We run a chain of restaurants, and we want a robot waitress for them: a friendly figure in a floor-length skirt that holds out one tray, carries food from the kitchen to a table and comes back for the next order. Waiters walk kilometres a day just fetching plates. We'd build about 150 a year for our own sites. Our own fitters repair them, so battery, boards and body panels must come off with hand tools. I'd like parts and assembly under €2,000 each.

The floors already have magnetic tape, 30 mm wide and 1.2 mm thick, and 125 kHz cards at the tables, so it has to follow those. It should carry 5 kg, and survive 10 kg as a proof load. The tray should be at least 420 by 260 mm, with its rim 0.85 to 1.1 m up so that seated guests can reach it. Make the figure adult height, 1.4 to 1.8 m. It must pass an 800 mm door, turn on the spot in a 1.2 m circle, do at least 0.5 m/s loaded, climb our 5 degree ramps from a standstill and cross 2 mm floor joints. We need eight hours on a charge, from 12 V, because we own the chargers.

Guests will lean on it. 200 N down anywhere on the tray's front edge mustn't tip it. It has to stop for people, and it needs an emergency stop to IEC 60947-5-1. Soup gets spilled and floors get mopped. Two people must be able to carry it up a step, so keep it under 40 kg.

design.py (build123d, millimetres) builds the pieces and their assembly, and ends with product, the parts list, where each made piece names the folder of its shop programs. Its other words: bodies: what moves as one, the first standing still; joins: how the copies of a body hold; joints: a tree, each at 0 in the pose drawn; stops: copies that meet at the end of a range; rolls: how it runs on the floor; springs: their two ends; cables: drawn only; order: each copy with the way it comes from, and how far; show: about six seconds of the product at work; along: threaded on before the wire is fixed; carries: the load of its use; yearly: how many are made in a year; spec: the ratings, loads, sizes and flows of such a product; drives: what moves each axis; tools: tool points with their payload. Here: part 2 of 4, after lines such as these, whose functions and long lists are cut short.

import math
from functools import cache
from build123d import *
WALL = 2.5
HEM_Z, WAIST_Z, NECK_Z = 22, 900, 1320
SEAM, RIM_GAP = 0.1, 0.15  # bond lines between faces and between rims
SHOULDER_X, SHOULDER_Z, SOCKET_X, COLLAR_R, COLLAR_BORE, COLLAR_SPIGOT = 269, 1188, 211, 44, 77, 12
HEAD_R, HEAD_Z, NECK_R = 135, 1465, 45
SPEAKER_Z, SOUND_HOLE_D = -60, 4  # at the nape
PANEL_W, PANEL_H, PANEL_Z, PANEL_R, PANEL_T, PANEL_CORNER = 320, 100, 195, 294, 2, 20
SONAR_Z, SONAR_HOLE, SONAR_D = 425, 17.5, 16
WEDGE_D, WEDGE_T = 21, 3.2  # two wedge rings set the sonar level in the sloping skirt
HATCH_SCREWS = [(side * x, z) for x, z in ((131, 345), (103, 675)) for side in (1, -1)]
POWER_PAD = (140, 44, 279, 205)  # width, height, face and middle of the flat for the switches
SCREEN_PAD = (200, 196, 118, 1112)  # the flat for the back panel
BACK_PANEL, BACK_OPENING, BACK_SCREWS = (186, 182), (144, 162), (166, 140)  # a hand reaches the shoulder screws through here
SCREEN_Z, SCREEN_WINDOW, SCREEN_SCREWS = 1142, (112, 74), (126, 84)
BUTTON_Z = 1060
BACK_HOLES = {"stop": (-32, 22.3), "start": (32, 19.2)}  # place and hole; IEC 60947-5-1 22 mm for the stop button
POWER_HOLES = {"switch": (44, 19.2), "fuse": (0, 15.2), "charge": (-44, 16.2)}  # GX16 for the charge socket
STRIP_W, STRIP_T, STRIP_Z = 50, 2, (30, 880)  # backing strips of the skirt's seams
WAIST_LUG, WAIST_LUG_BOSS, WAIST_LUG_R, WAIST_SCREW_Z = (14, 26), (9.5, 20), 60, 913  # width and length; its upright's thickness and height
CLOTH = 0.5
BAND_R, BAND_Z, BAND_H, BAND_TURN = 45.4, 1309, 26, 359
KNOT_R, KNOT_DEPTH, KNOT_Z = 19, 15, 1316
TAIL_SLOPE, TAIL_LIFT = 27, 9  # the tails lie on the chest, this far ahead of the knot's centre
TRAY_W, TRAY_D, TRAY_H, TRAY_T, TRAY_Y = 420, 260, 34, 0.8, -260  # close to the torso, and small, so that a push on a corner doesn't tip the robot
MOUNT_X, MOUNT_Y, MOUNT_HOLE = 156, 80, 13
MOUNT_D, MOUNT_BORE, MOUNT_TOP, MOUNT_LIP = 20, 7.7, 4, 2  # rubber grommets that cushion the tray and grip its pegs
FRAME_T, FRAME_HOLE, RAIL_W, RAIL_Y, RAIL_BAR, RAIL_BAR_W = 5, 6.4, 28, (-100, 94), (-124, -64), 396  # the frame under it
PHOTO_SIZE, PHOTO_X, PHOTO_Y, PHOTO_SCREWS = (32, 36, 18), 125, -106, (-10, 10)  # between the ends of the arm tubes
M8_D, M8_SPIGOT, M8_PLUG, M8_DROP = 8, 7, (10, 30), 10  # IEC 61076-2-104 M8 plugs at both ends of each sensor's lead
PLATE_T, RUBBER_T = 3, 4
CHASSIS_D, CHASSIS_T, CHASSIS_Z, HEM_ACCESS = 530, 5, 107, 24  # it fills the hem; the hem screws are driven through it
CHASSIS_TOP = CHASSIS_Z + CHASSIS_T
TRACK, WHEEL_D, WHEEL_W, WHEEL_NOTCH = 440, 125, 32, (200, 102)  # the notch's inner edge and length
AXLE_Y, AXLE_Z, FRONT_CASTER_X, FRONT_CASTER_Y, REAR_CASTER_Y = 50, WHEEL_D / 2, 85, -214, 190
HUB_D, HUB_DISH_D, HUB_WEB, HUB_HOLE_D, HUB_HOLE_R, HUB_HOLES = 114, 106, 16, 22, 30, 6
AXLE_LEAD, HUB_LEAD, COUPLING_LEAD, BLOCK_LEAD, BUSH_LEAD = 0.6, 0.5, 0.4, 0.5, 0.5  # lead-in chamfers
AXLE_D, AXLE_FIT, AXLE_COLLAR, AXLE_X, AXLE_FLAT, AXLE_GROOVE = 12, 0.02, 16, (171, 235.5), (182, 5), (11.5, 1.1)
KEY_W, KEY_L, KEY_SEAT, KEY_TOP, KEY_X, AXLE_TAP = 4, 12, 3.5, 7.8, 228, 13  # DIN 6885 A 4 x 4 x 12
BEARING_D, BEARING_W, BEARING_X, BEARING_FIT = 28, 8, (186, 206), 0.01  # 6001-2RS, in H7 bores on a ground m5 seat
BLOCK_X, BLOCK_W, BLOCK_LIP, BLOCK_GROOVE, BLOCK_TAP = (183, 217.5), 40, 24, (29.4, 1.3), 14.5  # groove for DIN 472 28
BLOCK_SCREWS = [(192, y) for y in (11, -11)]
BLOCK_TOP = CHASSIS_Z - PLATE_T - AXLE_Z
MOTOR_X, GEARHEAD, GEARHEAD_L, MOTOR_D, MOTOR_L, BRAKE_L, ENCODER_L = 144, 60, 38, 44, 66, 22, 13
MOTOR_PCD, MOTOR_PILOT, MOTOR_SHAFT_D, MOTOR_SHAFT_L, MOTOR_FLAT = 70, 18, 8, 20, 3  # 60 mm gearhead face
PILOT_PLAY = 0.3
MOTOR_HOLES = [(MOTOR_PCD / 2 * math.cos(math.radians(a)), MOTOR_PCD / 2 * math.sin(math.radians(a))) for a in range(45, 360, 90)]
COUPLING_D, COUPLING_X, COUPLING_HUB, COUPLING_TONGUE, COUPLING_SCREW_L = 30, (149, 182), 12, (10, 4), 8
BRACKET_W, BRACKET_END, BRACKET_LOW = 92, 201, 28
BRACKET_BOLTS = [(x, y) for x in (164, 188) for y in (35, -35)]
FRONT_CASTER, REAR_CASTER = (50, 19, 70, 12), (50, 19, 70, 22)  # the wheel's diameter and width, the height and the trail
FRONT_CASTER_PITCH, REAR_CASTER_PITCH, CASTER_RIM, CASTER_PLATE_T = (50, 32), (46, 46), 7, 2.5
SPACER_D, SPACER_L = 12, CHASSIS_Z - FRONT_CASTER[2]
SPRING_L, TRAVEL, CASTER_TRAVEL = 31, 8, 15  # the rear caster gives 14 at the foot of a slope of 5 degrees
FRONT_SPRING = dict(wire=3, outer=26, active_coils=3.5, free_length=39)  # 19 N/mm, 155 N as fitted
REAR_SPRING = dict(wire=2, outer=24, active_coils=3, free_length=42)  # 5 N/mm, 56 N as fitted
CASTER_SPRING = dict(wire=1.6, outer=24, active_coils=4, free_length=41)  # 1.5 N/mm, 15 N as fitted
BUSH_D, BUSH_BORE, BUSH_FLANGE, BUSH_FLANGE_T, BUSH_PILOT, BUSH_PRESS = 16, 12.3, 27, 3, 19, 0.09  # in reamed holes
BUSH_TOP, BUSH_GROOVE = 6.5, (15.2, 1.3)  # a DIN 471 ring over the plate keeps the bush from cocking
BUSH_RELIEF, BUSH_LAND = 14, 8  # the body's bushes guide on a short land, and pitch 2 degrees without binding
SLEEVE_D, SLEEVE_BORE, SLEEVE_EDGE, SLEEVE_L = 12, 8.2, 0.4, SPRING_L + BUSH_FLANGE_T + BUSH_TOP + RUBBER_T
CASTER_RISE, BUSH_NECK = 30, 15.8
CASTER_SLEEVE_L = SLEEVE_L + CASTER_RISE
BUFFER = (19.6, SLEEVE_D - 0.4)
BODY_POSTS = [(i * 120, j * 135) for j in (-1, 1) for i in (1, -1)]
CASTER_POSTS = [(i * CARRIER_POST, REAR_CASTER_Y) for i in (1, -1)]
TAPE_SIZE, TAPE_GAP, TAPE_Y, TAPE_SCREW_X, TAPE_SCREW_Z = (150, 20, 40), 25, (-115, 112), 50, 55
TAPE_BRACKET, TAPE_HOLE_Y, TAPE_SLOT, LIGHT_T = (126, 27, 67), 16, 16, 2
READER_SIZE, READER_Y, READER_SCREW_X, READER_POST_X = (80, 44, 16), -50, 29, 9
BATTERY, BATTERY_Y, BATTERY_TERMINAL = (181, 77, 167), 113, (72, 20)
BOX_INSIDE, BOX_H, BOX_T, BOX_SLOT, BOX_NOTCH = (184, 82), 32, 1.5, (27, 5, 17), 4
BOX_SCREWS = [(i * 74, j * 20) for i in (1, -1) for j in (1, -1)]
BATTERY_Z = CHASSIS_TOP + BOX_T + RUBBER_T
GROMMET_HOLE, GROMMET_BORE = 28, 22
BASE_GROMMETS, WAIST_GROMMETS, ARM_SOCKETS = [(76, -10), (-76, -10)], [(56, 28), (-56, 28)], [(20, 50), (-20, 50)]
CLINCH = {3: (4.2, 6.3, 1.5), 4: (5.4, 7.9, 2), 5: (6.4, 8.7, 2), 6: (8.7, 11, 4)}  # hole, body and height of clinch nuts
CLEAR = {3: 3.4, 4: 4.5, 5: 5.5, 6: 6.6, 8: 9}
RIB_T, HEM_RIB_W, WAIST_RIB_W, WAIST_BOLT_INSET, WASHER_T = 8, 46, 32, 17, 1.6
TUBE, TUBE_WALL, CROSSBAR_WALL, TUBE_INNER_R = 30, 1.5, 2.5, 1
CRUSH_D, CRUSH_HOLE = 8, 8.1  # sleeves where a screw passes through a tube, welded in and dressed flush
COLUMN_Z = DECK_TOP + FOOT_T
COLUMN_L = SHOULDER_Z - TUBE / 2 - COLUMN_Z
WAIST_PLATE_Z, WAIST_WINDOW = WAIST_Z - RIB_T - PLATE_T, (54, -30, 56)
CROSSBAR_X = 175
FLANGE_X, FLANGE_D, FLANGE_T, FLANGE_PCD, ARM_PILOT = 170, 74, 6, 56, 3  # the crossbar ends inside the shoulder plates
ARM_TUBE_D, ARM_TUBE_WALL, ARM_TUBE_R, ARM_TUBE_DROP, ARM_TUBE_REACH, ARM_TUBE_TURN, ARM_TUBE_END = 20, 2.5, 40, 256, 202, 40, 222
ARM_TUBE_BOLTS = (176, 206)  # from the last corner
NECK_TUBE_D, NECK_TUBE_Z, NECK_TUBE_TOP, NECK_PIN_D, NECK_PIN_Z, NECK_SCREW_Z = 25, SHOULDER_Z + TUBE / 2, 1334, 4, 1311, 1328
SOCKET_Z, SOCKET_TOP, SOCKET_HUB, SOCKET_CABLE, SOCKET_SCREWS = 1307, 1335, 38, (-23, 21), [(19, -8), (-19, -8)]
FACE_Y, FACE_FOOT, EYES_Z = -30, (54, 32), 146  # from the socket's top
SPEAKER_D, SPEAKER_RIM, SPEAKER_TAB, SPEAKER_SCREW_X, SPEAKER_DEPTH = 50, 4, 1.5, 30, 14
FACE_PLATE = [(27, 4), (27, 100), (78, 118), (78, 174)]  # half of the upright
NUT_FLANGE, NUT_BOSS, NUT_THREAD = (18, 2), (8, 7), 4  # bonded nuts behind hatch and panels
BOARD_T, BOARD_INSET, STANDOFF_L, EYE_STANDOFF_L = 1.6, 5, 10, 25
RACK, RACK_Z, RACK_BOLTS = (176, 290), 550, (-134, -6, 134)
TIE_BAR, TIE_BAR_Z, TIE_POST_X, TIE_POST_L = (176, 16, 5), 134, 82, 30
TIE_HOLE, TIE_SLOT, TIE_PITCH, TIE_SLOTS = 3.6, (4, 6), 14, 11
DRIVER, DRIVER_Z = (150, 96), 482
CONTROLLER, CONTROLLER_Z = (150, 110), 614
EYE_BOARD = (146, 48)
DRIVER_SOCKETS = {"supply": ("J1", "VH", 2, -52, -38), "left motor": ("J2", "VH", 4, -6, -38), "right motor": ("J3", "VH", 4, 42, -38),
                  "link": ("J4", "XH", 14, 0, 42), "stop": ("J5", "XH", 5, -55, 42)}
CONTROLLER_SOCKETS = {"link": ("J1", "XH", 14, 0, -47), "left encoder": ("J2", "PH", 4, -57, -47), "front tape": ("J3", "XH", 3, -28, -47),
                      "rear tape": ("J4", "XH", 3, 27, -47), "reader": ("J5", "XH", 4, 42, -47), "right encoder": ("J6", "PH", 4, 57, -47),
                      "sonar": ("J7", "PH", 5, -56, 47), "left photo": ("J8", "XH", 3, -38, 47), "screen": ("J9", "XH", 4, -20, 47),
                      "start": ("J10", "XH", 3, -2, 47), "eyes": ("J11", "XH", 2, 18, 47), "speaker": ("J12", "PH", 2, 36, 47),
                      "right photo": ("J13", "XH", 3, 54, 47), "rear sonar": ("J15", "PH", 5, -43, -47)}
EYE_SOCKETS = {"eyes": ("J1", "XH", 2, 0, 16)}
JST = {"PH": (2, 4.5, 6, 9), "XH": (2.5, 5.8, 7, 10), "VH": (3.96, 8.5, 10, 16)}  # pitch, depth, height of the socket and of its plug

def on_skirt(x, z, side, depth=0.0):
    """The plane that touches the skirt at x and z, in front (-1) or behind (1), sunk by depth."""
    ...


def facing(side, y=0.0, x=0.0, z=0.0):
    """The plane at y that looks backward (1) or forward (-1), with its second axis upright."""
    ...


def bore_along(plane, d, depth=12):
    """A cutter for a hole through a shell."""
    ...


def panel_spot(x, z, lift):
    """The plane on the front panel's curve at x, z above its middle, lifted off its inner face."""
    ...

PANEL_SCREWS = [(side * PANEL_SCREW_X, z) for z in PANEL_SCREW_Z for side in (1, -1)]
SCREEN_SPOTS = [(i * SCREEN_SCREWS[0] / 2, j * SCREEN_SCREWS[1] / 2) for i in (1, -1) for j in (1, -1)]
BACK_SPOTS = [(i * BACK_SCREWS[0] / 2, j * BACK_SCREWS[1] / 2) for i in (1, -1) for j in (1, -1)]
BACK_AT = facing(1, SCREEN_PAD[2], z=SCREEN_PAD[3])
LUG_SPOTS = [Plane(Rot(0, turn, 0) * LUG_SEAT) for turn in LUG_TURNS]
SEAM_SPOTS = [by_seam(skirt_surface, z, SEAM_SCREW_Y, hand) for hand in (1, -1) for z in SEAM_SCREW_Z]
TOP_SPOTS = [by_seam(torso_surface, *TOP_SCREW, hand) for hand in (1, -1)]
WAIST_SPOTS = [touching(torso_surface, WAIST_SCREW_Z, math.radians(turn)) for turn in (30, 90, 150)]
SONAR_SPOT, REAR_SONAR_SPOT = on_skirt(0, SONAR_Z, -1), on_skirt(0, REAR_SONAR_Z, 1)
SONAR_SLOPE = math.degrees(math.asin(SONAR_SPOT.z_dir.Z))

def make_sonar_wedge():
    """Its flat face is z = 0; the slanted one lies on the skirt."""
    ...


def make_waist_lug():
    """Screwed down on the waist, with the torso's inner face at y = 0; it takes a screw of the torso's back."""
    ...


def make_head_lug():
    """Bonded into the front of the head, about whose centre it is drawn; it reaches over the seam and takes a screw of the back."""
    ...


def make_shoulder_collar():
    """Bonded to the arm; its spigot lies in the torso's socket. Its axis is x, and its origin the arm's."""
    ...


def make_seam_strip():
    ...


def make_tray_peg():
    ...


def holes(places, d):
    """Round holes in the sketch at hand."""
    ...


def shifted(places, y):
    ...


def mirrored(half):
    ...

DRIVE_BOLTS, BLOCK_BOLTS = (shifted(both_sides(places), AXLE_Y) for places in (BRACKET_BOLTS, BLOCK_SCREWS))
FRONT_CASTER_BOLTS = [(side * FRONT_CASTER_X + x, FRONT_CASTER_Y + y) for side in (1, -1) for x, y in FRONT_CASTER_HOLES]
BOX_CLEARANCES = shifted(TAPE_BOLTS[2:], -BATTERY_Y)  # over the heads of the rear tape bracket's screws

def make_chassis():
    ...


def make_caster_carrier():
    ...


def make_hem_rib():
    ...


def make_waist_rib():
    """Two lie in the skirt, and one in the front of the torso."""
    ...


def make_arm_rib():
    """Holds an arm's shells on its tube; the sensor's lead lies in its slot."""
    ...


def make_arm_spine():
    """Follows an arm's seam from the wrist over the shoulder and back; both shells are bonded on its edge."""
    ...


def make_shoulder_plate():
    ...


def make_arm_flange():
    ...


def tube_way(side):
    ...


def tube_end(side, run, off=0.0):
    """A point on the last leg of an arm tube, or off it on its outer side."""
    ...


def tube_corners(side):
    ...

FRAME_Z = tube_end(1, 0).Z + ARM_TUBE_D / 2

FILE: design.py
def make_back_panel():
    """Comes off with the screen and both buttons."""
    screen_y, button_y = SCREEN_Z - SCREEN_PAD[3], BUTTON_Z - SCREEN_PAD[3]
    with BuildPart() as plate:
        with BuildSketch():
            RectangleRounded(*BACK_PANEL, 9)
            with Locations((0, screen_y)):
                RectangleRounded(*SCREEN_WINDOW, 4, mode=Mode.SUBTRACT)
            for places, d in ((BACK_SPOTS, CLEAR[4]), (shifted(SCREEN_SPOTS, screen_y), CLEAR[3]), *(([(-x, button_y)], d) for x, d in BACK_HOLES.values())):
                add(holes(places, d), mode=Mode.SUBTRACT)
        extrude(amount=LIGHT_T)
    return plate.part


def board_holes(size, y=0.0):
    return [(i * (size[0] / 2 - BOARD_INSET), y + j * (size[1] / 2 - BOARD_INSET)) for i in (1, -1) for j in (1, -1)]


RACK_STANDOFFS = board_holes(DRIVER, DRIVER_Z - RACK_Z) + board_holes(CONTROLLER, CONTROLLER_Z - RACK_Z)
TIE_POSTS = [(i * TIE_POST_X, j * TIE_BAR_Z) for i in (1, -1) for j in (1, -1)]


def make_electronics_plate():
    with BuildPart() as plate:
        with BuildSketch():
            RectangleRounded(*RACK, 8)
            add(holes(RACK_STANDOFFS + TIE_POSTS, CLINCH[3][0]), mode=Mode.SUBTRACT)
            add(holes([(0, z) for z in RACK_BOLTS], CLEAR[5]), mode=Mode.SUBTRACT)
        extrude(amount=LIGHT_T)
    return plate.part


def make_tie_bar():
    """The leads are tied to it, above and below the boards, so that none hangs on its plug; the ties aren't drawn"""
    long, wide, thick = TIE_BAR
    with BuildPart() as bar:
        with BuildSketch():
            RectangleRounded(long, wide, 4)
            add(holes([(TIE_POST_X, 0), (-TIE_POST_X, 0)], TIE_HOLE), mode=Mode.SUBTRACT)
            with GridLocations(TIE_PITCH, 0, TIE_SLOTS, 1):
                RectangleRounded(*TIE_SLOT, 1, mode=Mode.SUBTRACT)
        extrude(amount=thick)
    return bar.part


def bare_board(size, sockets):
    power_pins = [(x + (k - (ways - 1) / 2) * JST["VH"][0], y) for _, series, ways, x, y in sockets.values() if series == "VH" for k in range(ways)]
    with BuildPart() as board:
        with BuildSketch():
            RectangleRounded(*size, 3)
            add(holes(board_holes(size), 3.2), mode=Mode.SUBTRACT)
            if power_pins:
                add(holes(power_pins, 1.7), mode=Mode.SUBTRACT)
        extrude(amount=BOARD_T)
    return board.part


def make_driver_board():
    return bare_board(DRIVER, DRIVER_SOCKETS)


def make_controller_board():
    return bare_board(CONTROLLER, CONTROLLER_SOCKETS)


def make_eye_board():
    return bare_board(EYE_BOARD, EYE_SOCKETS)


def ring(outer, bore, height):
    with BuildPart() as part:
        with BuildSketch():
            Circle(outer / 2)
            Circle(bore / 2, mode=Mode.SUBTRACT)
        extrude(amount=height)
    return part.part


def make_buffer():
    """Stretched over the guide sleeve."""
    return ring(*BUFFER, RUBBER_T)


def make_battery_pad():
    with BuildPart() as pad:
        with BuildSketch():
            RectangleRounded(BOX_INSIDE[0] - 10, BOX_INSIDE[1] - 10, 5)
            add(holes(BOX_SCREWS + BOX_CLEARANCES, 12), mode=Mode.SUBTRACT)
        extrude(amount=RUBBER_T)
    return pad.part


# ---- Bent brackets with an inner radius of one thickness
def angle_section(plane, first, second, t):
    """An L with its outer corner at the origin, and legs along the plane's two axes."""
    with BuildSketch(plane) as section:
        Polygon((0, 0), (first, 0), (first, t), (t, t), (t, second), (0, second), align=None)
        corners = section.vertices().sort_by_distance((0, 0, 0))
        fillet(corners[1], t)
        fillet(section.vertices().sort_by_distance((0, 0, 0))[0], 2 * t)
    return section.sketch


def make_motor_bracket():
    """About its outer corner: the flange runs along +x under the chassis, the leg hangs down."""
    with BuildPart() as bracket:
        extrude(angle_section(Plane((0, 0, 0), (1, 0, 0), (0, 1, 0)), BRACKET_END - MOTOR_X, CHASSIS_Z - BRACKET_LOW, PLATE_T), BRACKET_W / 2, both=True)
        fillet(bracket.edges().filter_by(Axis.X).group_by(Axis.Z)[0] + bracket.edges().filter_by(Axis.Z).group_by(Axis.X)[-1], 5)
        with Locations(*((x - MOTOR_X, y) for x, y in BRACKET_BOLTS + BLOCK_SCREWS)):
            Hole(CLEAR[6] / 2, 2 * PLATE_T)
        with BuildSketch(Plane((0, 0, AXLE_Z - CHASSIS_Z), (0, 1, 0), (1, 0, 0))):
            Circle((MOTOR_PILOT + PILOT_PLAY) / 2)
            add(holes(MOTOR_HOLES, CLEAR[5]))
        extrude(amount=PLATE_T, mode=Mode.SUBTRACT)
    return bracket.part


def make_tape_bracket():
    """About its outer corner: the flange runs along +y, and slots in the leg set the sensor's height."""
    width, flange, leg = TAPE_BRACKET
    with BuildPart() as bracket:
        extrude(angle_section(Plane((0, 0, 0), (0, 1, 0), (-1, 0, 0)), flange, leg, LIGHT_T), width / 2, both=True)
        fillet(bracket.edges().filter_by(Axis.Y).group_by(Axis.Z)[0] + bracket.edges().filter_by(Axis.Z).group_by(Axis.Y)[-1], 4)
        with Locations((TAPE_SCREW_X, TAPE_HOLE_Y), (-TAPE_SCREW_X, TAPE_HOLE_Y)):
            Hole(CLINCH[5][0] / 2, 2 * LIGHT_T)
        with BuildSketch(facing(1, z=TAPE_SCREW_Z - CHASSIS_Z)):
            with Locations((TAPE_SCREW_X, 0), (-TAPE_SCREW_X, 0)):
                SlotOverall(TAPE_SLOT, CLEAR[4], rotation=90)
        extrude(amount=LIGHT_T, mode=Mode.SUBTRACT)
    return bracket.part


def face_plate():
    """The upright of the head's bracket, from the top of its bend."""
    with BuildSketch() as plate:
        Polygon(*mirrored(FACE_PLATE), align=None)
        fillet(plate.vertices().filter_by(lambda v: v.Y > FACE_PLATE[0][1]), 5)
        add(holes(board_holes(EYE_BOARD, EYES_Z), CLINCH[3][0]), mode=Mode.SUBTRACT)
    return plate.sketch


def make_face_bracket():
    """About its outer corner: the foot runs along +y on the neck socket, the upright carries the eye board."""
    width, foot = FACE_FOOT
    with BuildPart() as bracket:
        extrude(angle_section(Plane.YZ, foot, 3 * LIGHT_T, LIGHT_T), width / 2, both=True)
        extrude(facing(1) * face_plate(), LIGHT_T, dir=(0, 1, 0))
        fillet(bracket.edges().filter_by(Axis.Z).group_by(Axis.Y)[-1], 4)
        with Locations(*shifted(SOCKET_SCREWS, -FACE_Y)):
            Hole(2, 2 * LIGHT_T)
    return bracket.part


def make_battery_box():
    """A floor with four walls; the strap passes the slots of the long ones."""
    long, wide = (size + 2 * BOX_T for size in BOX_INSIDE)
    bend = 2 * BOX_T
    with BuildPart() as box:
        Box(long - 2 * bend, wide - 2 * bend, BOX_T, align=(Align.CENTER, Align.CENTER, Align.MIN))
        for turn, reach, run in ((0, wide, long), (90, long, wide), (180, wide, long), (270, long, wide)):
            section = angle_section(Plane.YZ, bend + 1, BOX_H, BOX_T)
            extrude(Rot(0, 0, turn) * Pos(0, -reach / 2, 0) * section, run / 2 - bend - BOX_NOTCH, both=True)
        fillet(box.edges().group_by(Axis.Z)[-1].filter_by(lambda e: e.length < bend), 4)
        with BuildSketch(facing(1, z=BOX_SLOT[2])):
            SlotOverall(BOX_SLOT[0] + BOX_SLOT[1], BOX_SLOT[1])
        extrude(amount=wide, both=True, mode=Mode.SUBTRACT)
        with Locations(*BOX_SCREWS):
            Hole(CLEAR[5] / 2, bend)
        with Locations(*BOX_CLEARANCES):
            Hole(6, bend)
    return box.part


# ---- Tubes
def square_tube(plane, wall):
    with BuildSketch(plane) as section:
        RectangleRounded(TUBE, TUBE, TUBE_INNER_R + wall)
        RectangleRounded(TUBE - 2 * wall, TUBE - 2 * wall, TUBE_INNER_R, mode=Mode.SUBTRACT)
    return section.sketch


def make_column():
    with BuildPart() as column:
        extrude(square_tube(Plane.XY, TUBE_WALL), COLUMN_L)
        add([bore_along(facing(1, z=RACK_Z + z - COLUMN_Z), CRUSH_HOLE, 2 * TUBE) for z in RACK_BOLTS], mode=Mode.SUBTRACT)
    return column.part


def make_crossbar():
    with BuildPart() as bar:
        extrude(square_tube(Plane.YZ, CROSSBAR_WALL), CROSSBAR_X, both=True)
    return bar.part


def make_neck_tube():
    with BuildPart() as tube:
        add(ring(NECK_TUBE_D, NECK_TUBE_D - 2 * TUBE_WALL, NECK_TUBE_TOP - NECK_TUBE_Z))
        add(bore_along(Plane((0, 0, NECK_PIN_Z - NECK_TUBE_Z), z_dir=(1, 0, 0)), NECK_PIN_D, 40), mode=Mode.SUBTRACT)
    return tube.part


def arm_tube(side):
    """About the middle of its end in the shoulder."""
    corners = [corner - tube_corners(side)[0] for corner in tube_corners(side)]
    with BuildPart() as tube:
        with BuildLine() as path:
            FilletPolyline(*corners, radius=ARM_TUBE_R)
        with BuildSketch(Plane.YZ):
            Circle(ARM_TUBE_D / 2)
            Circle(ARM_TUBE_D / 2 - ARM_TUBE_WALL, mode=Mode.SUBTRACT)
        sweep(path=path.wire())
        add([bore_along(Plane(tube_end(side, run) - tube_corners(side)[0]), CRUSH_HOLE, 30) for run in ARM_TUBE_BOLTS], mode=Mode.SUBTRACT)
    return tube.part


def make_left_arm_tube():
    return arm_tube(1)


def make_right_arm_tube():
    return arm_tube(-1)


# ---- Turned, milled and printed pieces (those of a drive lie along z, measured from the robot's middle)
def revolved(*profile):
    """A turned piece from its outline of radius and height."""
    with BuildPart() as part:
        with BuildSketch(Plane.XZ):
            Polygon(*profile, align=None)
        revolve(axis=Axis.Z)
    return part.part


def sleeve(outer, bore, length):
    with BuildPart() as part:
        add(ring(outer, bore, length))
        chamfer(part.edges().filter_by(GeomType.CIRCLE).filter_by(lambda e: e.radius > outer / 2 - 0.01), SLEEVE_EDGE)
    return part.part


def make_guide_sleeve():
    return sleeve(SLEEVE_D, SLEEVE_BORE, SLEEVE_L)


def make_caster_sleeve():
    return sleeve(SLEEVE_D, SLEEVE_BORE, CASTER_SLEEVE_L)


def make_caster_spacer():
    return sleeve(SPACER_D, CLEAR[6], SPACER_L)


def make_column_sleeve():
    return sleeve(CRUSH_D, CLEAR[5], TUBE)


def make_arm_sleeve():
    """Tapped M5 once it is welded into its tube."""
    return sleeve(CRUSH_D, 5, ARM_TUBE_D)


BEARING_SPACER = (BEARING_D - 0.1, BLOCK_LIP, BEARING_X[1] - BEARING_X[0] - BEARING_W)


def make_bearing_spacer():
    return sleeve(*BEARING_SPACER)


def bush_outline(travel, rise=0, plate=PLATE_T):
    """From its nose, which meets the lower buffer after that travel, up to its top."""
    nose, seat = travel + RUBBER_T - SPRING_L - BUSH_FLANGE_T, (BUSH_D + BUSH_PRESS) / 2
    neck, seat_top, top = BUSH_NECK / 2, BUSH_TOP + plate - PLATE_T, BUSH_TOP + rise
    end = [(neck, seat_top), (neck, top - 0.4), (neck - 0.4, top)] if rise else [(seat - 0.4, top)]
    return [(BUSH_PILOT / 2 - 0.8, nose), (BUSH_PILOT / 2, nose + 0.8), (BUSH_PILOT / 2, -BUSH_FLANGE_T), (BUSH_FLANGE / 2, -BUSH_FLANGE_T),
            (BUSH_FLANGE / 2, 0), (seat, 0), (seat, seat_top - 0.4), *end]


def post_bush(travel, relieved, rise=0, plate=PLATE_T):
    outline, (groove, width) = bush_outline(travel, rise, plate), BUSH_GROOVE
    nose, mouth = outline[0][1], (BUSH_RELIEF if relieved else BUSH_BORE) / 2
    step = [(BUSH_BORE / 2, BUSH_TOP - BUSH_LAND), (mouth, BUSH_TOP - BUSH_LAND - 0.3)] if relieved else []
    with BuildPart() as bush:
        add(revolved(*outline, (BUSH_BORE / 2, BUSH_TOP + rise), *step, (mouth, nose + BUSH_LEAD), (mouth + BUSH_LEAD, nose)))
        with Locations((0, 0, plate)):
            add(ring(BUSH_FLANGE, groove, width), mode=Mode.SUBTRACT)
    return bush.part


def make_guide_bush():
    return post_bush(TRAVEL, relieved=True)


def make_caster_bush():
    return post_bush(CASTER_TRAVEL, relieved=False, rise=CASTER_RISE, plate=CHASSIS_T)


NUT_OUTLINE = [(NUT_FLANGE[0] / 2, 0), (NUT_FLANGE[0] / 2, NUT_FLANGE[1]), (NUT_BOSS[0] / 2, NUT_FLANGE[1]),
               (NUT_BOSS[0] / 2, NUT_BOSS[1] - 0.4), (NUT_BOSS[0] / 2 - 0.4, NUT_BOSS[1])]


def make_bonded_nut():
    return revolved((NUT_THREAD / 2, 0), *NUT_OUTLINE, (NUT_THREAD / 2, NUT_BOSS[1]))


COLLAR_X = (BEARING_X[1] + BEARING_W, (TRACK + WHEEL_W) / 2 - HUB_WEB)


def make_axle():
    seat, slip = (AXLE_D + BEARING_FIT) / 2, (AXLE_D - AXLE_FIT) / 2
    (inner, outer), (groove, width), first = AXLE_X, AXLE_GROOVE, BEARING_X[0]
    with BuildPart() as axle:
        add(revolved((0, inner), (slip - AXLE_LEAD, inner), (slip, inner + AXLE_LEAD), (slip, first - width),
                     (groove / 2, first - width), (groove / 2, first), (seat, first),
                     (seat, COLLAR_X[0]), (AXLE_COLLAR / 2, COLLAR_X[0]), (AXLE_COLLAR / 2, COLLAR_X[1]), (slip, COLLAR_X[1]),
                     (slip, outer - AXLE_LEAD), (slip - AXLE_LEAD, outer), (2.5, outer), (2.5, outer - AXLE_TAP), (0, outer - AXLE_TAP)))
        with BuildSketch(Plane((KEY_SEAT, 0, KEY_X), (0, 0, 1), (1, 0, 0))):
            SlotOverall(KEY_L, KEY_W)
        extrude(amount=KEY_W, mode=Mode.SUBTRACT)
        with Locations((AXLE_FLAT[1], 0, AXLE_FLAT[0])):
            Box(AXLE_D, AXLE_D, AXLE_D, align=(Align.MIN, Align.CENTER, Align.MAX), mode=Mode.SUBTRACT)
    return axle.part


def make_bearing_block():
    inner, outer = BLOCK_X
    groove, width = BLOCK_GROOVE
    with BuildPart() as block:
        with BuildSketch(Plane.XY.offset(inner)):
            Circle(BLOCK_W / 2)
            Rectangle(BLOCK_TOP, BLOCK_W, align=(Align.MIN, Align.CENTER))
        extrude(amount=outer - inner)
        add(revolved((0, inner), (BLOCK_LIP / 2, inner), (BLOCK_LIP / 2, BEARING_X[0]), (BEARING_D / 2, BEARING_X[0]), (BEARING_D / 2, COLLAR_X[0]),
                     (groove / 2, COLLAR_X[0]), (groove / 2, COLLAR_X[0] + width), (BEARING_D / 2, COLLAR_X[0] + width),
                     (BEARING_D / 2, outer - BLOCK_LEAD), (BEARING_D / 2 + BLOCK_LEAD, outer), (0, outer)), mode=Mode.SUBTRACT)
        add([Solid.make_cylinder(3, BLOCK_TAP, Plane((BLOCK_TOP, y, x), z_dir=(-1, 0, 0))) for x, y in BLOCK_SCREWS], mode=Mode.SUBTRACT)
    return block.part


def make_wheel_hub():
    """Dished over the bearing block; z = 0 is the wheel's middle."""
    half, floor, bore = WHEEL_W / 2, WHEEL_W / 2 - HUB_WEB, AXLE_D / 2
    with BuildPart() as hub:
        add(revolved((bore + HUB_LEAD, floor), (HUB_DISH_D / 2 - 1, floor), (HUB_DISH_D / 2, floor - 1), (HUB_DISH_D / 2, -half), (HUB_D / 2, -half),
                     (HUB_D / 2, half), (bore, half), (bore, floor + HUB_LEAD)))
        with PolarLocations(HUB_HOLE_R, HUB_HOLES):
            Hole(HUB_HOLE_D / 2, WHEEL_W)
        Box(KEY_TOP, KEY_W, WHEEL_W, align=(Align.MIN, Align.CENTER, Align.CENTER), mode=Mode.SUBTRACT)
    return hub.part


def make_tyre():
    """Polyurethane, moulded on the blasted and primed hub; its tread falls from the middle, for draft."""
    half, crown = WHEEL_W / 2, WHEEL_D / 2
    with BuildPart() as tyre:
        with BuildSketch(Plane.XZ) as section:
            Polygon((HUB_D / 2, -half), (crown - 0.3, -half), (crown, 0), (crown - 0.3, half), (HUB_D / 2, half), align=None)
            fillet(section.vertices().group_by(Axis.X)[1], 3)
        revolve(axis=Axis.Z)
    return tyre.part


def make_neck_socket():
    """Bonded into the front of the head. Its skirt centres in the torso's neck, and the notches of its hub sit on the cross pin."""
    r, high, hub = NECK_R - WALL - SEAM, SOCKET_TOP - SOCKET_Z, SOCKET_HUB / 2
    step, screw_z = NECK_Z - SOCKET_Z + 1, NECK_SCREW_Z - SOCKET_Z
    with BuildPart() as socket:
        add(revolved((NECK_TUBE_D / 2 + 1, 0), (hub, 0), (hub, high - 3), (r - 3, high - 3), (r - 3, 0), (r - 1.2, 0), (r - 0.4, 1), (r - 0.4, step), (r, step),
                     (r, high), (NECK_TUBE_D / 2 + 0.2, high), (NECK_TUBE_D / 2 + 0.2, 0.8)))
        with Locations((0, hub - 2, high)):
            Box(13, 6, 14, align=(Align.CENTER, Align.MIN, Align.MAX))
        with Locations(*((x, y, high) for x, y in SOCKET_SCREWS)):
            Cylinder(4.5, 16, align=(Align.CENTER, Align.CENTER, Align.MAX))
            Hole(1.4, 15)
        with Locations((*SOCKET_CABLE, high)):
            Hole(7, 4)
        with BuildSketch(Plane.YZ):
            SlotCenterPoint((0, 0), (0, NECK_PIN_Z - SOCKET_Z - 0.15), NECK_PIN_D + 0.3)
        extrude(amount=hub + 1, both=True, mode=Mode.SUBTRACT)
        add(Solid.make_cylinder(3, 24, facing(1, z=screw_z)), mode=Mode.SUBTRACT)
        add(Solid.make_cylinder(4, 20, facing(1, 24, z=screw_z)), mode=Mode.SUBTRACT)
    return socket.part


SPEAKER_SCREWS = [(SPEAKER_SCREW_X, 0), (-SPEAKER_SCREW_X, 0)]


def make_speaker_seat():
    """Bonded round the sound holes; z = 0 is the back of the speaker's rim."""
    with BuildPart() as seat:
        with BuildSketch(Plane.XY.offset(SPEAKER_TAB)):
            Circle(SPEAKER_D / 2 + 2.5)
            SlotCenterToCenter(2 * SPEAKER_SCREW_X, 9)
            Circle(SPEAKER_D / 2 - 3, mode=Mode.SUBTRACT)
        extrude(amount=SPEAKER_DEPTH)
        with Locations((0, 0, SPEAKER_DEPTH - HEAD_R + WALL)):
            Sphere(HEAD_R - WALL - SEAM, rotation=(90, 0, 0), mode=Mode.INTERSECT)
        Cylinder(SPEAKER_D / 2 + 0.3, 2 * SPEAKER_RIM, mode=Mode.SUBTRACT)
        with Locations(*SPEAKER_SCREWS):
            Cylinder(1.15, SPEAKER_DEPTH, align=(Align.CENTER, Align.CENTER, Align.MIN), mode=Mode.SUBTRACT)
    return seat.part


def make_reader_bracket():
    """Stands on the card reader and is screwed to the chassis from above."""
    high = CHASSIS_Z - TAPE_GAP - READER_SIZE[2]
    with BuildPart() as bracket:
        with BuildSketch():
            RectangleRounded(2 * READER_SCREW_X + 14, 24, 5)
            add(holes([(READER_SCREW_X, 0), (-READER_SCREW_X, 0)], CLEAR[4]), mode=Mode.SUBTRACT)
        extrude(amount=4)
        with BuildSketch():
            with Locations((READER_POST_X, 0), (-READER_POST_X, 0)):
                Circle(5)
                Rectangle(2.5, 20)
            Rectangle(2 * READER_POST_X, 2.5)
        extrude(amount=high)
        with Locations((READER_POST_X, 0, high), (-READER_POST_X, 0, high)):
            Hole(1.7, 16)
    return bracket.part


def coil(spring):
    return ring(spring["outer"], spring["outer"] - 2 * spring["wire"], SPRING_L)


def make_front_body_spring():
    return coil(FRONT_SPRING)


def make_rear_body_spring():
    return coil(REAR_SPRING)


def make_caster_spring():
    return coil(CASTER_SPRING)


# ---- Standard parts
HEX_KEY = {3: 2, 4: 2.5, 5: 3, 6: 4, 8: 6}
ACROSS_FLATS = {5: 8, 8: 13}


def shank(d, length):
    return (0, -length), (d / 2 - 0.5, -length), (d / 2, 0.5 - length), (d / 2, 0)


def hex_socket(across, top, depth):
    with BuildSketch(Plane.XY.offset(top)) as hexagon:
        RegularPolygon(across / 2, 6, major_radius=False)
    return extrude(hexagon.sketch, -depth, mode=Mode.PRIVATE)


@cache
def cap_screw(d, length):
    """ISO 4762"""
    r = {4: 7, 5: 8.5, 6: 10, 8: 13}[d] / 2
    with BuildPart() as screw:
        add(revolved(*shank(d, length), (r, 0), (r, 0.9 * d), (r - 0.1 * d, d), (0, d)))
        add(hex_socket(min(d - 1, 6), d, 0.55 * d), mode=Mode.SUBTRACT)
    return screw.part


@cache
def button_screw(d, length):
    """ISO 7380"""
    r, high = {3: 5.7, 4: 7.6, 5: 9.5, 6: 10.5}[d] / 2, 0.55 * d
    with BuildPart() as screw:
        with BuildSketch(Plane.XZ):
            with BuildLine():
                Polyline((0.4 * r, high), (0, high), *shank(d, length), (r, 0), (r, 0.15 * high))
                RadiusArc((r, 0.15 * high), (0.4 * r, high), -1.1 * r)
            make_face()
        revolve(axis=Axis.Z)
        add(hex_socket(HEX_KEY[d], high, 0.6 * high), mode=Mode.SUBTRACT)
    return screw.part


@cache
def tapping_screw(d, length):
    r = 0.95 * d
    with BuildPart() as screw:
        add(revolved((0, -length), (0.1 * d, -length), (d / 2, 0.8 * d - length), (d / 2, 0), (r, 0), (r, 0.48 * d), (0.65 * d, 0.82 * d), (0, 0.82 * d)))
        with Locations((0, 0, 0.82 * d)):
            Box(d, 0.2 * d, 0.8 * d, mode=Mode.SUBTRACT)
            Box(0.2 * d, d, 0.8 * d, mode=Mode.SUBTRACT)
    return screw.part


@cache
def set_screw(d, length):
    """ISO 4026"""
    with BuildPart() as screw:
        add(revolved(*shank(d, length), (0, 0)))
        add(hex_socket(d / 2, 0, 2.3), mode=Mode.SUBTRACT)
    return screw.part


@cache
def hex_nut(d, across, high, collar=0.0):
    with BuildPart() as nut:
        with BuildSketch():
            RegularPolygon(across / 2, 6, major_radius=False)
        extrude(amount=high)
        if collar:
            add(revolved((0, high), (0.47 * across, high), (0.4 * across, high + collar), (0, high + collar)))
        Hole(d / 2, 2 * across)
    return nut.part


def locknut(d):
    """ISO 7040"""
    return hex_nut(d, ACROSS_FLATS[d], {5: 4.7, 8: 6.8}[d], 0.3 * d)


def hex_bolt(d, length):
    """ISO 4017"""
    with BuildPart() as bolt:
        with BuildSketch():
            RegularPolygon(ACROSS_FLATS[d] / 2, 6, major_radius=False)
        extrude(amount=0.66 * d)
        add(revolved(*shank(d, length), (0, 0)))
    return bolt.part


@cache
def clinch_nut(d):
    hole, body, high = CLINCH[d]
    return revolved((d / 2, -0.9), (hole / 2, -0.9), (hole / 2, 0), (body / 2, 0), (body / 2, high), (d / 2, high))


def insert(d, length):
    return revolved((d / 2, -length), (d / 2 + 0.5, -length), (d / 2 + 0.5, 0), (d / 2, 0))


def circlip(bore, outer, thick, gap, lug):
    """DIN 471 and 472: an open ring with two eyes at radius lug."""
    with BuildPart() as clip:
        with BuildSketch():
            Circle(outer / 2)
            Circle(bore / 2, mode=Mode.SUBTRACT)
            with PolarLocations(lug, 2, -gap, 2 * gap, endpoint=True):
                Circle(1.9)
                Circle(0.8, mode=Mode.SUBTRACT)
            Rectangle(outer, 2 * (lug * math.sin(math.radians(gap)) - 1.5), align=(Align.MIN, Align.CENTER), mode=Mode.SUBTRACT)
        extrude(amount=thick)
    return clip.part

def spring_pin(d, length):
    """ISO 8752, as driven into a drilled hole; free, it is 0.5 larger."""
    with BuildPart() as pin:
        add(revolved((0.3 * d, 0), (d / 2 - 0.3, 0), (d / 2, 0.7), (d / 2, length - 0.7), (d / 2 - 0.3, length), (0.3 * d, length)))
        Box(0.3, d, 3 * length, align=(Align.CENTER, Align.MIN, Align.CENTER), mode=Mode.SUBTRACT)
    return pin.part


def parallel_key():
    with BuildPart() as key:
        with BuildSketch(Plane((KEY_SEAT, 0, KEY_X), (0, 0, 1), (1, 0, 0))):
            SlotOverall(KEY_L, KEY_W)
        extrude(amount=KEY_W)
    return key.part


def tube_cap():
    """A soft plug below z = 0, 0.7 over the tube's bore."""
    r = ARM_TUBE_D / 2
    return revolved((5, -8), (r - ARM_TUBE_WALL - 0.8, -8), (r - ARM_TUBE_WALL + 0.35, -6.5), (r - ARM_TUBE_WALL + 0.35, 0), (r, 0), (r, 1.5), (r - 1.5, 3), (0, 3), (0, 0), (5, 0))


def tray_mount():
    """About the underside of the frame that it sits in."""
    bore, groove, top = MOUNT_BORE / 2, MOUNT_HOLE / 2, FRAME_T + MOUNT_TOP
    return revolved((bore, -MOUNT_LIP), (groove - 0.5, -MOUNT_LIP), (groove + 1, -0.5), (groove + 1, 0), (groove, 0), (groove, FRAME_T),
                    (MOUNT_D / 2, FRAME_T), (MOUNT_D / 2, top), (bore + 0.8, top), (bore, top - 0.8))


def grommet(hole, clear, panel):
    bore, groove, lip = clear / 2, hole / 2, hole / 2 + 2
    return revolved((bore, -2), (groove - 0.5, -2), (groove + 1, -0.5), (groove + 1, 0), (groove, 0), (groove, panel), (lip, panel), (lip, panel + 1.5), (bore, panel + 1.5))


# ---- Bought units
def gearmotor():
    """About its face, the shaft along +z: gearhead, motor, brake and encoder."""
    r, brake = MOTOR_D / 2, -GEARHEAD_L - MOTOR_L
    back = brake - BRAKE_L
    with BuildPart() as case:
        with BuildSketch():
            RectangleRounded(GEARHEAD, GEARHEAD, 5)
        extrude(amount=-GEARHEAD_L)
        add(revolved((0, back - ENCODER_L), (r - 4, back - ENCODER_L), (r - 2, back - ENCODER_L + 2), (r - 2, back), (r - 1, back), (r, back + 1),
                     (r, brake - 1), (r - 1, brake), (r, brake + 1), (r, -GEARHEAD_L), (MOTOR_PILOT / 2, -GEARHEAD_L), (MOTOR_PILOT / 2, 2), (0, 2)))
        with Locations(*MOTOR_HOLES):
            Hole(2.5, 12)
        Hole(MOTOR_SHAFT_D / 2 + 0.03, 25)
    return case.part


def gearmotor_shaft():
    with BuildPart() as shaft:
        Cylinder(MOTOR_SHAFT_D / 2 - 0.01, 2 * MOTOR_SHAFT_L)
        with Locations((MOTOR_FLAT, 0, 6)):
            Box(4, MOTOR_SHAFT_D, MOTOR_SHAFT_L, align=(Align.MIN, Align.CENTER, Align.MIN), mode=Mode.SUBTRACT)
    return shaft.part


def coupling_hub(bore, turn):
    """About its outer face: a tongue that lies at that turn, and two set screw holes, along x and y."""
    (wide, high), r, edge = COUPLING_TONGUE, COUPLING_D / 2, COUPLING_LEAD
    with BuildPart() as hub:
        add(revolved((bore / 2 + edge, 0), (r - edge, 0), (r, edge), (r, COUPLING_HUB + high), (bore / 2, COUPLING_HUB + high), (bore / 2, edge)))
        with BuildSketch(Plane.XY.offset(COUPLING_HUB)):
            Circle(r + 1)
            Rectangle(3 * r, wide, turn, mode=Mode.SUBTRACT)
        extrude(amount=high, mode=Mode.SUBTRACT)
        add([Solid.make_cylinder(2.5, r, Plane((0, 0, COUPLING_HUB / 2), z_dir=way)) for way in ((1, 0, 0), (0, 1, 0))], mode=Mode.SUBTRACT)
    return hub.part


def coupling_disc():
    """Its two slots cross."""
    (wide, deep), thick = COUPLING_TONGUE, COUPLING_X[1] - COUPLING_X[0] - 2 * COUPLING_HUB
    with BuildPart() as disc:
        add(ring(COUPLING_D, AXLE_D + 2, thick))
        for z, turn in ((0, 0), (thick, 90)):
            with Locations((0, 0, z)):
                Box(2 * COUPLING_D, wide, 2 * deep, rotation=(0, 0, turn), mode=Mode.SUBTRACT)
    return disc.part


def caster_plate(pitch):
    """About the middle of its top, with the upper race and the king pin."""
    with BuildPart() as plate:
        with BuildSketch():
            RectangleRounded(pitch[0] + 2 * CASTER_RIM, pitch[1] + 2 * CASTER_RIM, 6)
            with GridLocations(*pitch, 2, 2):
                Circle(CLEAR[6] / 2, mode=Mode.SUBTRACT)
        extrude(amount=-CASTER_PLATE_T)
        add(revolved((0, -14), (9, -14), (9, -11.1), (5, -11.1), (5, -7), (19, -7), (21, -CASTER_PLATE_T), (0, -CASTER_PLATE_T)))
    return plate.part


def caster_axle(size):
    wheel, _, height, trail = size
    return 0, trail, wheel / 2 - height


def caster_fork(size):
    (_, y, z), inside = caster_axle(size), size[1] / 2 + 1
    with BuildPart() as fork:
        add(revolved((5.05, -11), (23.5, -11), (23.5, -9), (20, -7.05), (5.05, -7.05)))
        with BuildSketch(Plane.YZ.offset(inside)) as cheek:
            Polygon((-17, -11), (y - 9, z - 9), (y + 11, z - 9), (17, -11), align=None)
            fillet(cheek.vertices().group_by(Axis.Y)[0], 7)
        add(mirror(extrude(amount=2.5), Plane.YZ, mode=Mode.PRIVATE))
        with Locations((0, y, z)):
            Cylinder(4, 2 * inside + 9, rotation=(0, 90, 0))
    return fork.part


def caster_wheel(size):
    d, wide = size[:2]
    with BuildPart() as wheel:
        Cylinder(d / 2, wide)
        fillet(wheel.edges().filter_by(GeomType.CIRCLE), d / 12)
        Cylinder(8, wide + 1.6)
        Hole(4.03, wide)
    return wheel.part


def sensor_case(size, taps, depth):
    """A potted case below z = 0, with M4 holes in that face."""
    with BuildPart() as case:
        with BuildSketch():
            RectangleRounded(*size[:2], 3)
        extrude(amount=-size[2])
        chamfer(case.faces().sort_by(Axis.Z)[0].edges(), 1)
        with Locations(*taps):
            Hole(2, depth)
    return case.part


TAPE_TAPS = [(side * TAPE_SCREW_X, TAPE_SCREW_Z - TAPE_GAP - TAPE_SIZE[2] / 2) for side in (1, -1)]
READER_TAPS = [(side * READER_SCREW_X, 0) for side in (1, -1)]
PHOTO_TAPS = [(0, y) for y in PHOTO_SCREWS]


def photo_sensor():
    with BuildPart() as sensor:
        add(sensor_case(PHOTO_SIZE, PHOTO_TAPS, 8))
        with BuildSketch(facing(-1, -PHOTO_SIZE[1] / 2, z=-PHOTO_SIZE[2] / 2)):
            with Locations((6, 0), (-6, 0)):
                Circle(5)
        extrude(amount=-0.8, mode=Mode.SUBTRACT)
        with BuildSketch(facing(1, PHOTO_SIZE[1] / 2, z=-M8_DROP)):
            Circle(M8_D / 2)
        extrude(amount=M8_SPIGOT)
    return sensor.part


def m8_plug():
    """Its mouth is z = 0."""
    (d, long), bore = M8_PLUG, M8_SPIGOT + 0.6
    return revolved((M8_D / 2, 0), (d / 2, 0), (d / 2, 9), (d / 2 - 0.6, 9.6), (d / 2 - 0.6, long - 8), (2.5, long), (0, long), (0, bore), (M8_D / 2, bore))


ARM_SOCKET_FLANGE, ARM_SOCKET_L = 2, 14


def arm_socket():
    """Its flange stands on z = 0."""
    r, top = M8_D / 2, ARM_SOCKET_FLANGE + M8_SPIGOT
    return revolved((0, -ARM_SOCKET_L), (r, -ARM_SOCKET_L), (r, 0), (r + 2, 0), (r + 2, ARM_SOCKET_FLANGE), (r, ARM_SOCKET_FLANGE), (r, top), (0, top))


def battery():
    long, wide, high = BATTERY
    x, y = BATTERY_TERMINAL
    with BuildPart() as pack:
        with BuildSketch():
            RectangleRounded(long, wide, 4)
        extrude(amount=high)
        with Locations((x + 4, y + 6, high), (-x - 4, y + 6, high)):
            Box(34, 34, 24, mode=Mode.SUBTRACT)
        with Locations((x, y, high - 12), (-x, y, high - 12)):
            Cylinder(6, 10, align=(Align.CENTER, Align.CENTER, Align.MIN))
    return pack.part


def battery_strap():
    """Webbing over the battery; each end passes a slot of the box and is sewn back."""
    top, wall, slot = BATTERY_Z - CHASSIS_TOP + BATTERY[2], BOX_INSIDE[1] / 2, BOX_SLOT[2] + BOX_SLOT[1] / 2
    out = wall + BOX_T
    half = [(out + 1.5, top + 1.5), (out + 1.5, slot - 1.5), (wall - 1.5, slot - 1.5), (wall - 1.5, slot + 9), (wall, slot + 9), (wall, slot), (out, slot), (out, top)]
    with BuildPart() as strap:
        with BuildSketch(Plane.YZ):
            Polygon(*mirrored(half)[::-1], align=None)
        extrude(amount=12.5, both=True)
        with Locations((0, 0, top + 1)):
            Box(31, 36, 9, align=(Align.CENTER, Align.CENTER, Align.MIN))  # cam buckle
    return strap.part


def screen():
    """About the back of its bezel, which has four M3 holes."""
    with BuildPart() as unit:
        with BuildSketch():
            RectangleRounded(SCREEN_SCREWS[0] + 12, SCREEN_SCREWS[1] + 12, 6)
        extrude(amount=8)
        chamfer(unit.faces().sort_by(Axis.Z)[-1].edges(), 2)
        with BuildSketch(Plane.XY.offset(8)):
            Rectangle(108, 65)
        extrude(amount=-1, mode=Mode.SUBTRACT)
        with BuildSketch():
            RectangleRounded(SCREEN_WINDOW[0] - 1.5, SCREEN_WINDOW[1] - 1.5, 4)
        extrude(amount=-UNIT_DEPTH)
        with Locations(*SCREEN_SPOTS):
            Cylinder(1.5, 6.5, align=(Align.CENTER, Align.CENTER, Align.MIN), mode=Mode.SUBTRACT)
    return unit.part


UNIT_DEPTH = 32


def panel_unit(thread, *front):
    """A unit for a round panel hole: its threaded body lies below z = 0, and front is its outline above."""
    return revolved((0, -UNIT_DEPTH), (thread / 2 - 2, -UNIT_DEPTH), (thread / 2 - 2, -18), (thread / 2, -16), (thread / 2, 0), *front)


def sonar():
    return panel_unit(SONAR_D, (9.5, 0), (9.5, 0.8), (8.5, 1.6), (6.5, 1.6), (6.5, 1), (0, 1))


def panel_nut(thread):
    return hex_nut(thread, thread + 3, 3)


def speaker():
    with BuildPart() as unit:
        add(revolved((0, -20), (16, -20), (16, -8), (18, 0), (SPEAKER_D / 2, 0), (SPEAKER_D / 2, SPEAKER_RIM), (22, SPEAKER_RIM), (8, -1), (0, 1)))
        with BuildSketch():
            SlotCenterToCenter(2 * SPEAKER_SCREW_X, 10)
            Circle(24, mode=Mode.SUBTRACT)
            add(holes(SPEAKER_SCREWS, CLEAR[3]), mode=Mode.SUBTRACT)
        extrude(amount=SPEAKER_TAB)
    return unit.part


@cache
def plugged_socket(series, ways):
    """A JST socket with its keyed plug in it."""
    pitch, depth, socket, plug = JST[series]
    width = pitch * (ways + 1) - 0.1
    with BuildPart() as part:
        Box(width, depth, socket, align=(Align.CENTER, Align.CENTER, Align.MIN))
        Box(width - 1.6, depth - 1.6, plug, align=(Align.CENTER, Align.CENTER, Align.MIN))
        with Locations((0, -depth / 2, socket)):
            Box(max(width - 4, 2), 1.6, 3, align=(Align.CENTER, Align.CENTER, Align.MAX), mode=Mode.SUBTRACT)  # keyway
    return part.part


# ---- Places
UP, DOWN, BACK, FORE, LEFT, RIGHT = (0, 0, 1), (0, 0, -1), (0, 1, 0), (0, -1, 0), (1, 0, 0), (-1, 0, 0)
SIDES = (Rot(0, 0, 0), Rot(0, 0, 180))  # left, right
DRIVES = [Pos(0, AXLE_Y, 0) * side * Plane((0, 0, AXLE_Z), UP, LEFT).location for side in SIDES]
ROTORS = [drive * Rot(0, 0, 180) for drive in DRIVES]  # one set screw of each hub and the keys point down
SHOULDERS = [side * Plane((FLANGE_X, 0, SHOULDER_Z), (0, y, 0), LEFT).location for side, y in zip(SIDES, (1, -1))]
COUPLING_ENDS = [(Pos(0, 0, COUPLING_X[0]), MOTOR_FLAT, MOTOR_SHAFT_D / 2 - 0.01), (Pos(0, 0, COUPLING_X[1]) * Rot(180, 0, 0), AXLE_FLAT[1], (AXLE_D - AXLE_FIT) / 2)]
# In each hub one set screw bears on the shaft's flat, and one beside it.
COUPLING_SCREWS = [end * Rot(0, 0, turn) * Pos(r + COUPLING_SCREW_L, 0, COUPLING_HUB / 2) * Rot(0, 90, 0) for end, *seats in COUPLING_ENDS for turn, r in zip((0, 90), seats)]
CASTERS = [Pos(side * FRONT_CASTER_X, FRONT_CASTER_Y, FRONT_CASTER[2]) for side in (1, -1)]
REAR_CASTER_AT = Pos(0, REAR_CASTER_Y, REAR_CASTER[2])
CARRIER_TOP = REAR_CASTER[2] + PLATE_T
POSTS = [Pos(x, y, CHASSIS_TOP) for x, y in BODY_POSTS] + [Pos(x, y, CARRIER_TOP) for x, y in CASTER_POSTS]
POST_TOPS = [post * Pos(0, 0, length) for post, length in zip(POSTS, [SLEEVE_L] * 4 + [CASTER_SLEEVE_L] * 2)]
TAPES = [Pos(0, y, 0) * side for y, side in zip(TAPE_Y, SIDES)]
RACK_AT = facing(1, TUBE / 2, z=RACK_Z).location
DRIVER_AT = facing(1, TUBE / 2 + STANDOFF_L, z=DRIVER_Z).location
CONTROLLER_AT = facing(1, TUBE / 2 + STANDOFF_L, z=CONTROLLER_Z).location
FACE_AT = facing(-1, FACE_Y, z=SOCKET_TOP).location
EYES_AT = FACE_AT * Pos(0, EYES_Z, EYE_STANDOFF_L - LIGHT_T)
BOARDS = {"Driver board": (DRIVER_AT, DRIVER, DRIVER_SOCKETS), "Controller board": (CONTROLLER_AT, CONTROLLER, CONTROLLER_SOCKETS),
          "Eye board": (EYES_AT, EYE_BOARD, EYE_SOCKETS)}
BACK_Y = SCREEN_PAD[2] + SEAM + LIGHT_T
SCREEN_AT = facing(1, BACK_Y, z=SCREEN_Z).location
SPEAKER_AT = Pos(0, 0, HEAD_Z) * Rot(math.degrees(math.asin(SPEAKER_Z / HEAD_R)) - 90, 0, 0) * Pos(0, 0, HEAD_R - WALL - SPEAKER_DEPTH)
SONAR_AT = facing(-1, SONAR_SPOT.origin.Y - WEDGE_T - 0.05, z=SONAR_Z).location
SONAR_GRIP = 2 * WEDGE_T + WALL / math.cos(math.radians(SONAR_SLOPE)) + 0.35
WEDGES = [SONAR_AT * Rot(0, 180, 0), SONAR_AT * Pos(0, 0, -SONAR_GRIP) * Rot(0, 0, 180)]
PANEL_UNITS = {"Stop button": (facing(1, BACK_Y, BACK_HOLES["stop"][0], BUTTON_Z).location, 22),
               "Start button": (facing(1, BACK_Y, BACK_HOLES["start"][0], BUTTON_Z).location, 19),
               "Main switch": (facing(1, POWER_PAD[2], POWER_HOLES["switch"][0], POWER_PAD[3]).location, 19),
               "Fuse holder": (facing(1, POWER_PAD[2], POWER_HOLES["fuse"][0], POWER_PAD[3]).location, 15),
               "Charge socket": (facing(1, POWER_PAD[2], POWER_HOLES["charge"][0], POWER_PAD[3]).location, 16),
               "Sonar": (SONAR_AT, SONAR_D), "Rear sonar": (REAR_SONAR_SPOT.location, SONAR_D)}
UNIT_AT = {name: place for name, (place, _) in PANEL_UNITS.items()}
COVER_SCREWS = ([panel_spot(x, z, -SEAM).location for x, z in PANEL_SCREWS] + [on_skirt(x, z, 1).location for x, z in HATCH_SCREWS]
                + [BACK_AT.location * Pos(spot) for spot in BACK_SPOTS] + [spot.location for spot in SEAM_SPOTS])
NUT_DEPTHS = [0.15] * 4 + [0.25] * 4 + [0] * 4 + [STRIP_T + 0.3] * 6  # behind the shell's inner face
COVER_HEIGHTS = [PANEL_T] * 4 + [WALL + 2 * SEAM] * 4 + [LIGHT_T] * 4 + [0] * 6
TORSO_SCREWS = [spot.location for spot in TOP_SPOTS + WAIST_SPOTS]
WAIST_LUGS = [Plane(spot.origin - spot.z_dir * WALL - Vector(0, 0, WAIST_SCREW_Z - WAIST_Z), x_dir=spot.z_dir.cross(Vector(UP)), z_dir=UP).location for spot in WAIST_SPOTS]
HEAD_SCREWS = [Pos(0, 0, HEAD_Z) * spot.location for spot in LUG_SPOTS]
TUBE_ENDS = [Plane(tube_end(side, ARM_TUBE_END), z_dir=tube_way(side)).location for side in (1, -1)]
KNOT_AT = Pos(0, KNOT_R - KNOT_DEPTH - BAND_R - CLOTH + 0.2, KNOT_Z)  # its seam draws it into the band
TAIL_AT = KNOT_AT * Rot(-TAIL_SLOPE, 0, 0) * Pos(0, -TAIL_LIFT, 0)
TRAY_AT = Pos(0, TRAY_Y, 0)
FLIP = Rot(180, 0, 0)
ARM_SOCKET_AT = [Pos(x, y, WAIST_PLATE_Z + PLATE_T) for x, y in ARM_SOCKETS]
LEAD_PLUGS = ([at * Pos(0, 0, ARM_SOCKET_FLANGE) for at in ARM_SOCKET_AT]
              + [facing(1, TRAY_Y + PHOTO_Y + PHOTO_SIZE[1] / 2, side * PHOTO_X, FRAME_Z - M8_DROP).location for side in (1, -1)])


def spread(places, z, down=False, on=Location()):
    """A place at each point of a pattern, upright or upside down."""
    return [on * Pos(x, y, z) * (FLIP if down else Location()) for x, y in places]


def socket_places(series, ways):
    return [place * Pos(x, y, BOARD_T) for place, _, sockets in BOARDS.values() for _, kind, count, x, y in sockets.values() if (kind, count) == (series, ways)]


if __name__ == "__main__":
    gearhead, output, axle, block, hub, tyre = gearmotor(), gearmotor_shaft(), make_axle(), make_bearing_block(), make_wheel_hub(), make_tyre()
    motor_half, disc, axle_half = coupling_hub(MOTOR_SHAFT_D, 0), coupling_disc(), coupling_hub(AXLE_D, 90)
    motor_bracket, bearing_spacer, key, wheel_washer = make_motor_bracket(), make_bearing_spacer(), parallel_key(), ring(20, 5.5, 1.5)
    inner_ring, outer_ring = ring(17.1, AXLE_D, BEARING_W), ring(BEARING_D, 17.2, BEARING_W)
    axle_clip, bore_clip = circlip(AXLE_GROOVE[0], 15.4, 1, 20, 8), circlip(24, BLOCK_GROOVE[0], 1.2, 18, 12)
    bush_clip = circlip(BUSH_GROOVE[0], 19.6, 1, 16, 10.2)
    plate, fork, roller, spacer = caster_plate(FRONT_CASTER_PITCH), caster_fork(FRONT_CASTER), caster_wheel(FRONT_CASTER), make_caster_spacer()
    guide_bolt, guide_sleeve, bush, buffer, guide_washer = hex_bolt(8, 65), make_guide_sleeve(), make_guide_bush(), make_buffer(), ring(24, 8.4, 2)
    caster_bolt, caster_sleeve, chassis_ring = hex_bolt(8, 90), make_caster_sleeve(), grommet(GROMMET_HOLE, GROMMET_BORE, CHASSIS_T)
    front_spring, rear_spring, caster_spring, caster_bush = make_front_body_spring(), make_rear_body_spring(), make_caster_spring(), make_caster_bush()
    rubber_ring, wedge, waist_lug, waist_washer = grommet(GROMMET_HOLE, GROMMET_BORE, PLATE_T), make_sonar_wedge(), make_waist_lug(), ring(12, 6.4, WASHER_T)
    tape_bracket, tape_sensor = make_tape_bracket(), sensor_case((TAPE_SIZE[0], TAPE_SIZE[2], TAPE_SIZE[1]), TAPE_TAPS, 10)
    shoulder_plate, arm_flange, arm_rib, collar = make_shoulder_plate(), make_arm_flange(), make_arm_rib(), make_shoulder_collar()
    hem_rib, waist_rib, strip, bonded_nut, rib_insert = make_hem_rib(), make_waist_rib(), make_seam_strip(), make_bonded_nut(), insert(6, RIB_T)
    standoff, eye_standoff = ring(CLINCH[3][0], 3, STANDOFF_L), ring(CLINCH[3][0], 3, EYE_STANDOFF_L)
    column_sleeve, arm_sleeve, cap, spine = make_column_sleeve(), make_arm_sleeve(), tube_cap(), make_arm_spine()
    mount, peg, photo, lead_plug, lead_socket = tray_mount(), make_tray_peg(), photo_sensor(), m8_plug(), arm_socket()
    tie_bar, tie_post, head_lug = make_tie_bar(), ring(CLINCH[3][0], 3, TIE_POST_L), make_head_lug()
    assembly = Compound(children=[
        Pos(0, 0, CHASSIS_Z) * make_chassis(),  # Chassis
        *[at * clinch_nut(6) for at in spread(DRIVE_BOLTS + FRONT_CASTER_BOLTS, CHASSIS_TOP)],  # Chassis nut
        *[Pos(0, AXLE_Y, 0) * side * Pos(MOTOR_X, 0, CHASSIS_Z) * motor_bracket for side in SIDES],  # Motor bracket
        *[at * cap_screw(6, 14) for at in spread(DRIVE_BOLTS, CHASSIS_Z - PLATE_T, True)],  # Bracket screw
        *[drive * Pos(0, 0, MOTOR_X) * gearhead for drive in DRIVES],  # Gearmotor
        *[rotor * Pos(0, 0, MOTOR_X) * output for rotor in ROTORS],  # Gearmotor shaft
        *[at * cap_screw(5, 12) for drive in DRIVES for at in spread(MOTOR_HOLES, MOTOR_X + PLATE_T, on=drive)],  # Motor screw
        *[rotor * COUPLING_ENDS[0][0] * motor_half for rotor in ROTORS],  # Coupling motor hub
        *[rotor * Pos(0, 0, COUPLING_X[0] + COUPLING_HUB) * disc for rotor in ROTORS],  # Coupling disc
        *[rotor * COUPLING_ENDS[1][0] * axle_half for rotor in ROTORS],  # Coupling axle hub
        *[rotor * at * set_screw(5, COUPLING_SCREW_L) for rotor in ROTORS for at in COUPLING_SCREWS],  # Coupling screw
        *[drive * block for drive in DRIVES],  # Bearing block
        *[at * cap_screw(6, 14) for at in spread(BLOCK_BOLTS, CHASSIS_Z)],  # Block screw
        *[drive * Pos(0, 0, x) * outer_ring for drive in DRIVES for x in BEARING_X],  # Bearing outer ring
        *[drive * Pos(0, 0, x) * inner_ring for drive in DRIVES for x in BEARING_X],  # Bearing inner ring
        *[drive * Pos(0, 0, BEARING_X[0] + BEARING_W) * bearing_spacer for drive in DRIVES],  # Bearing spacer
        *[drive * Pos(0, 0, COLLAR_X[0]) * bore_clip for drive in DRIVES],  # Bore circlip
        *[rotor * axle for rotor in ROTORS],  # Axle
        *[rotor * Pos(0, 0, BEARING_X[0] - 1) * axle_clip for rotor in ROTORS],  # Axle circlip
        *[rotor * key for rotor in ROTORS],  # Key
        *[rotor * Pos(0, 0, TRACK / 2) * hub for rotor in ROTORS],  # Wheel hub
        *[rotor * Pos(0, 0, TRACK / 2) * tyre for rotor in ROTORS],  # Tyre
        *[rotor * Pos(0, 0, (TRACK + WHEEL_W) / 2) * wheel_washer for rotor in ROTORS],  # Wheel washer
        *[rotor * Pos(0, 0, (TRACK + WHEEL_W) / 2 + 1.5) * cap_screw(5, 12) for rotor in ROTORS],  # Wheel screw
        *[at * plate for at in CASTERS],  # Caster plate
        *[at * fork for at in CASTERS],  # Caster fork
        *[at * Pos(caster_axle(FRONT_CASTER)) * Rot(0, 90, 0) * roller for at in CASTERS],  # Caster wheel
        *[at * spacer for at in spread(FRONT_CASTER_BOLTS, FRONT_CASTER[2])],  # Caster spacer
        *[at * cap_screw(6, 50) for at in spread(FRONT_CASTER_BOLTS, FRONT_CASTER[2] - CASTER_PLATE_T, True)],  # Front caster screw
        REAR_CASTER_AT * caster_plate(REAR_CASTER_PITCH),  # Rear caster plate
        REAR_CASTER_AT * caster_fork(REAR_CASTER),  # Rear caster fork
        REAR_CASTER_AT * Pos(caster_axle(REAR_CASTER)) * Rot(0, 90, 0) * caster_wheel(REAR_CASTER),  # Rear caster wheel
        REAR_CASTER_AT * make_caster_carrier(),  # Caster carrier
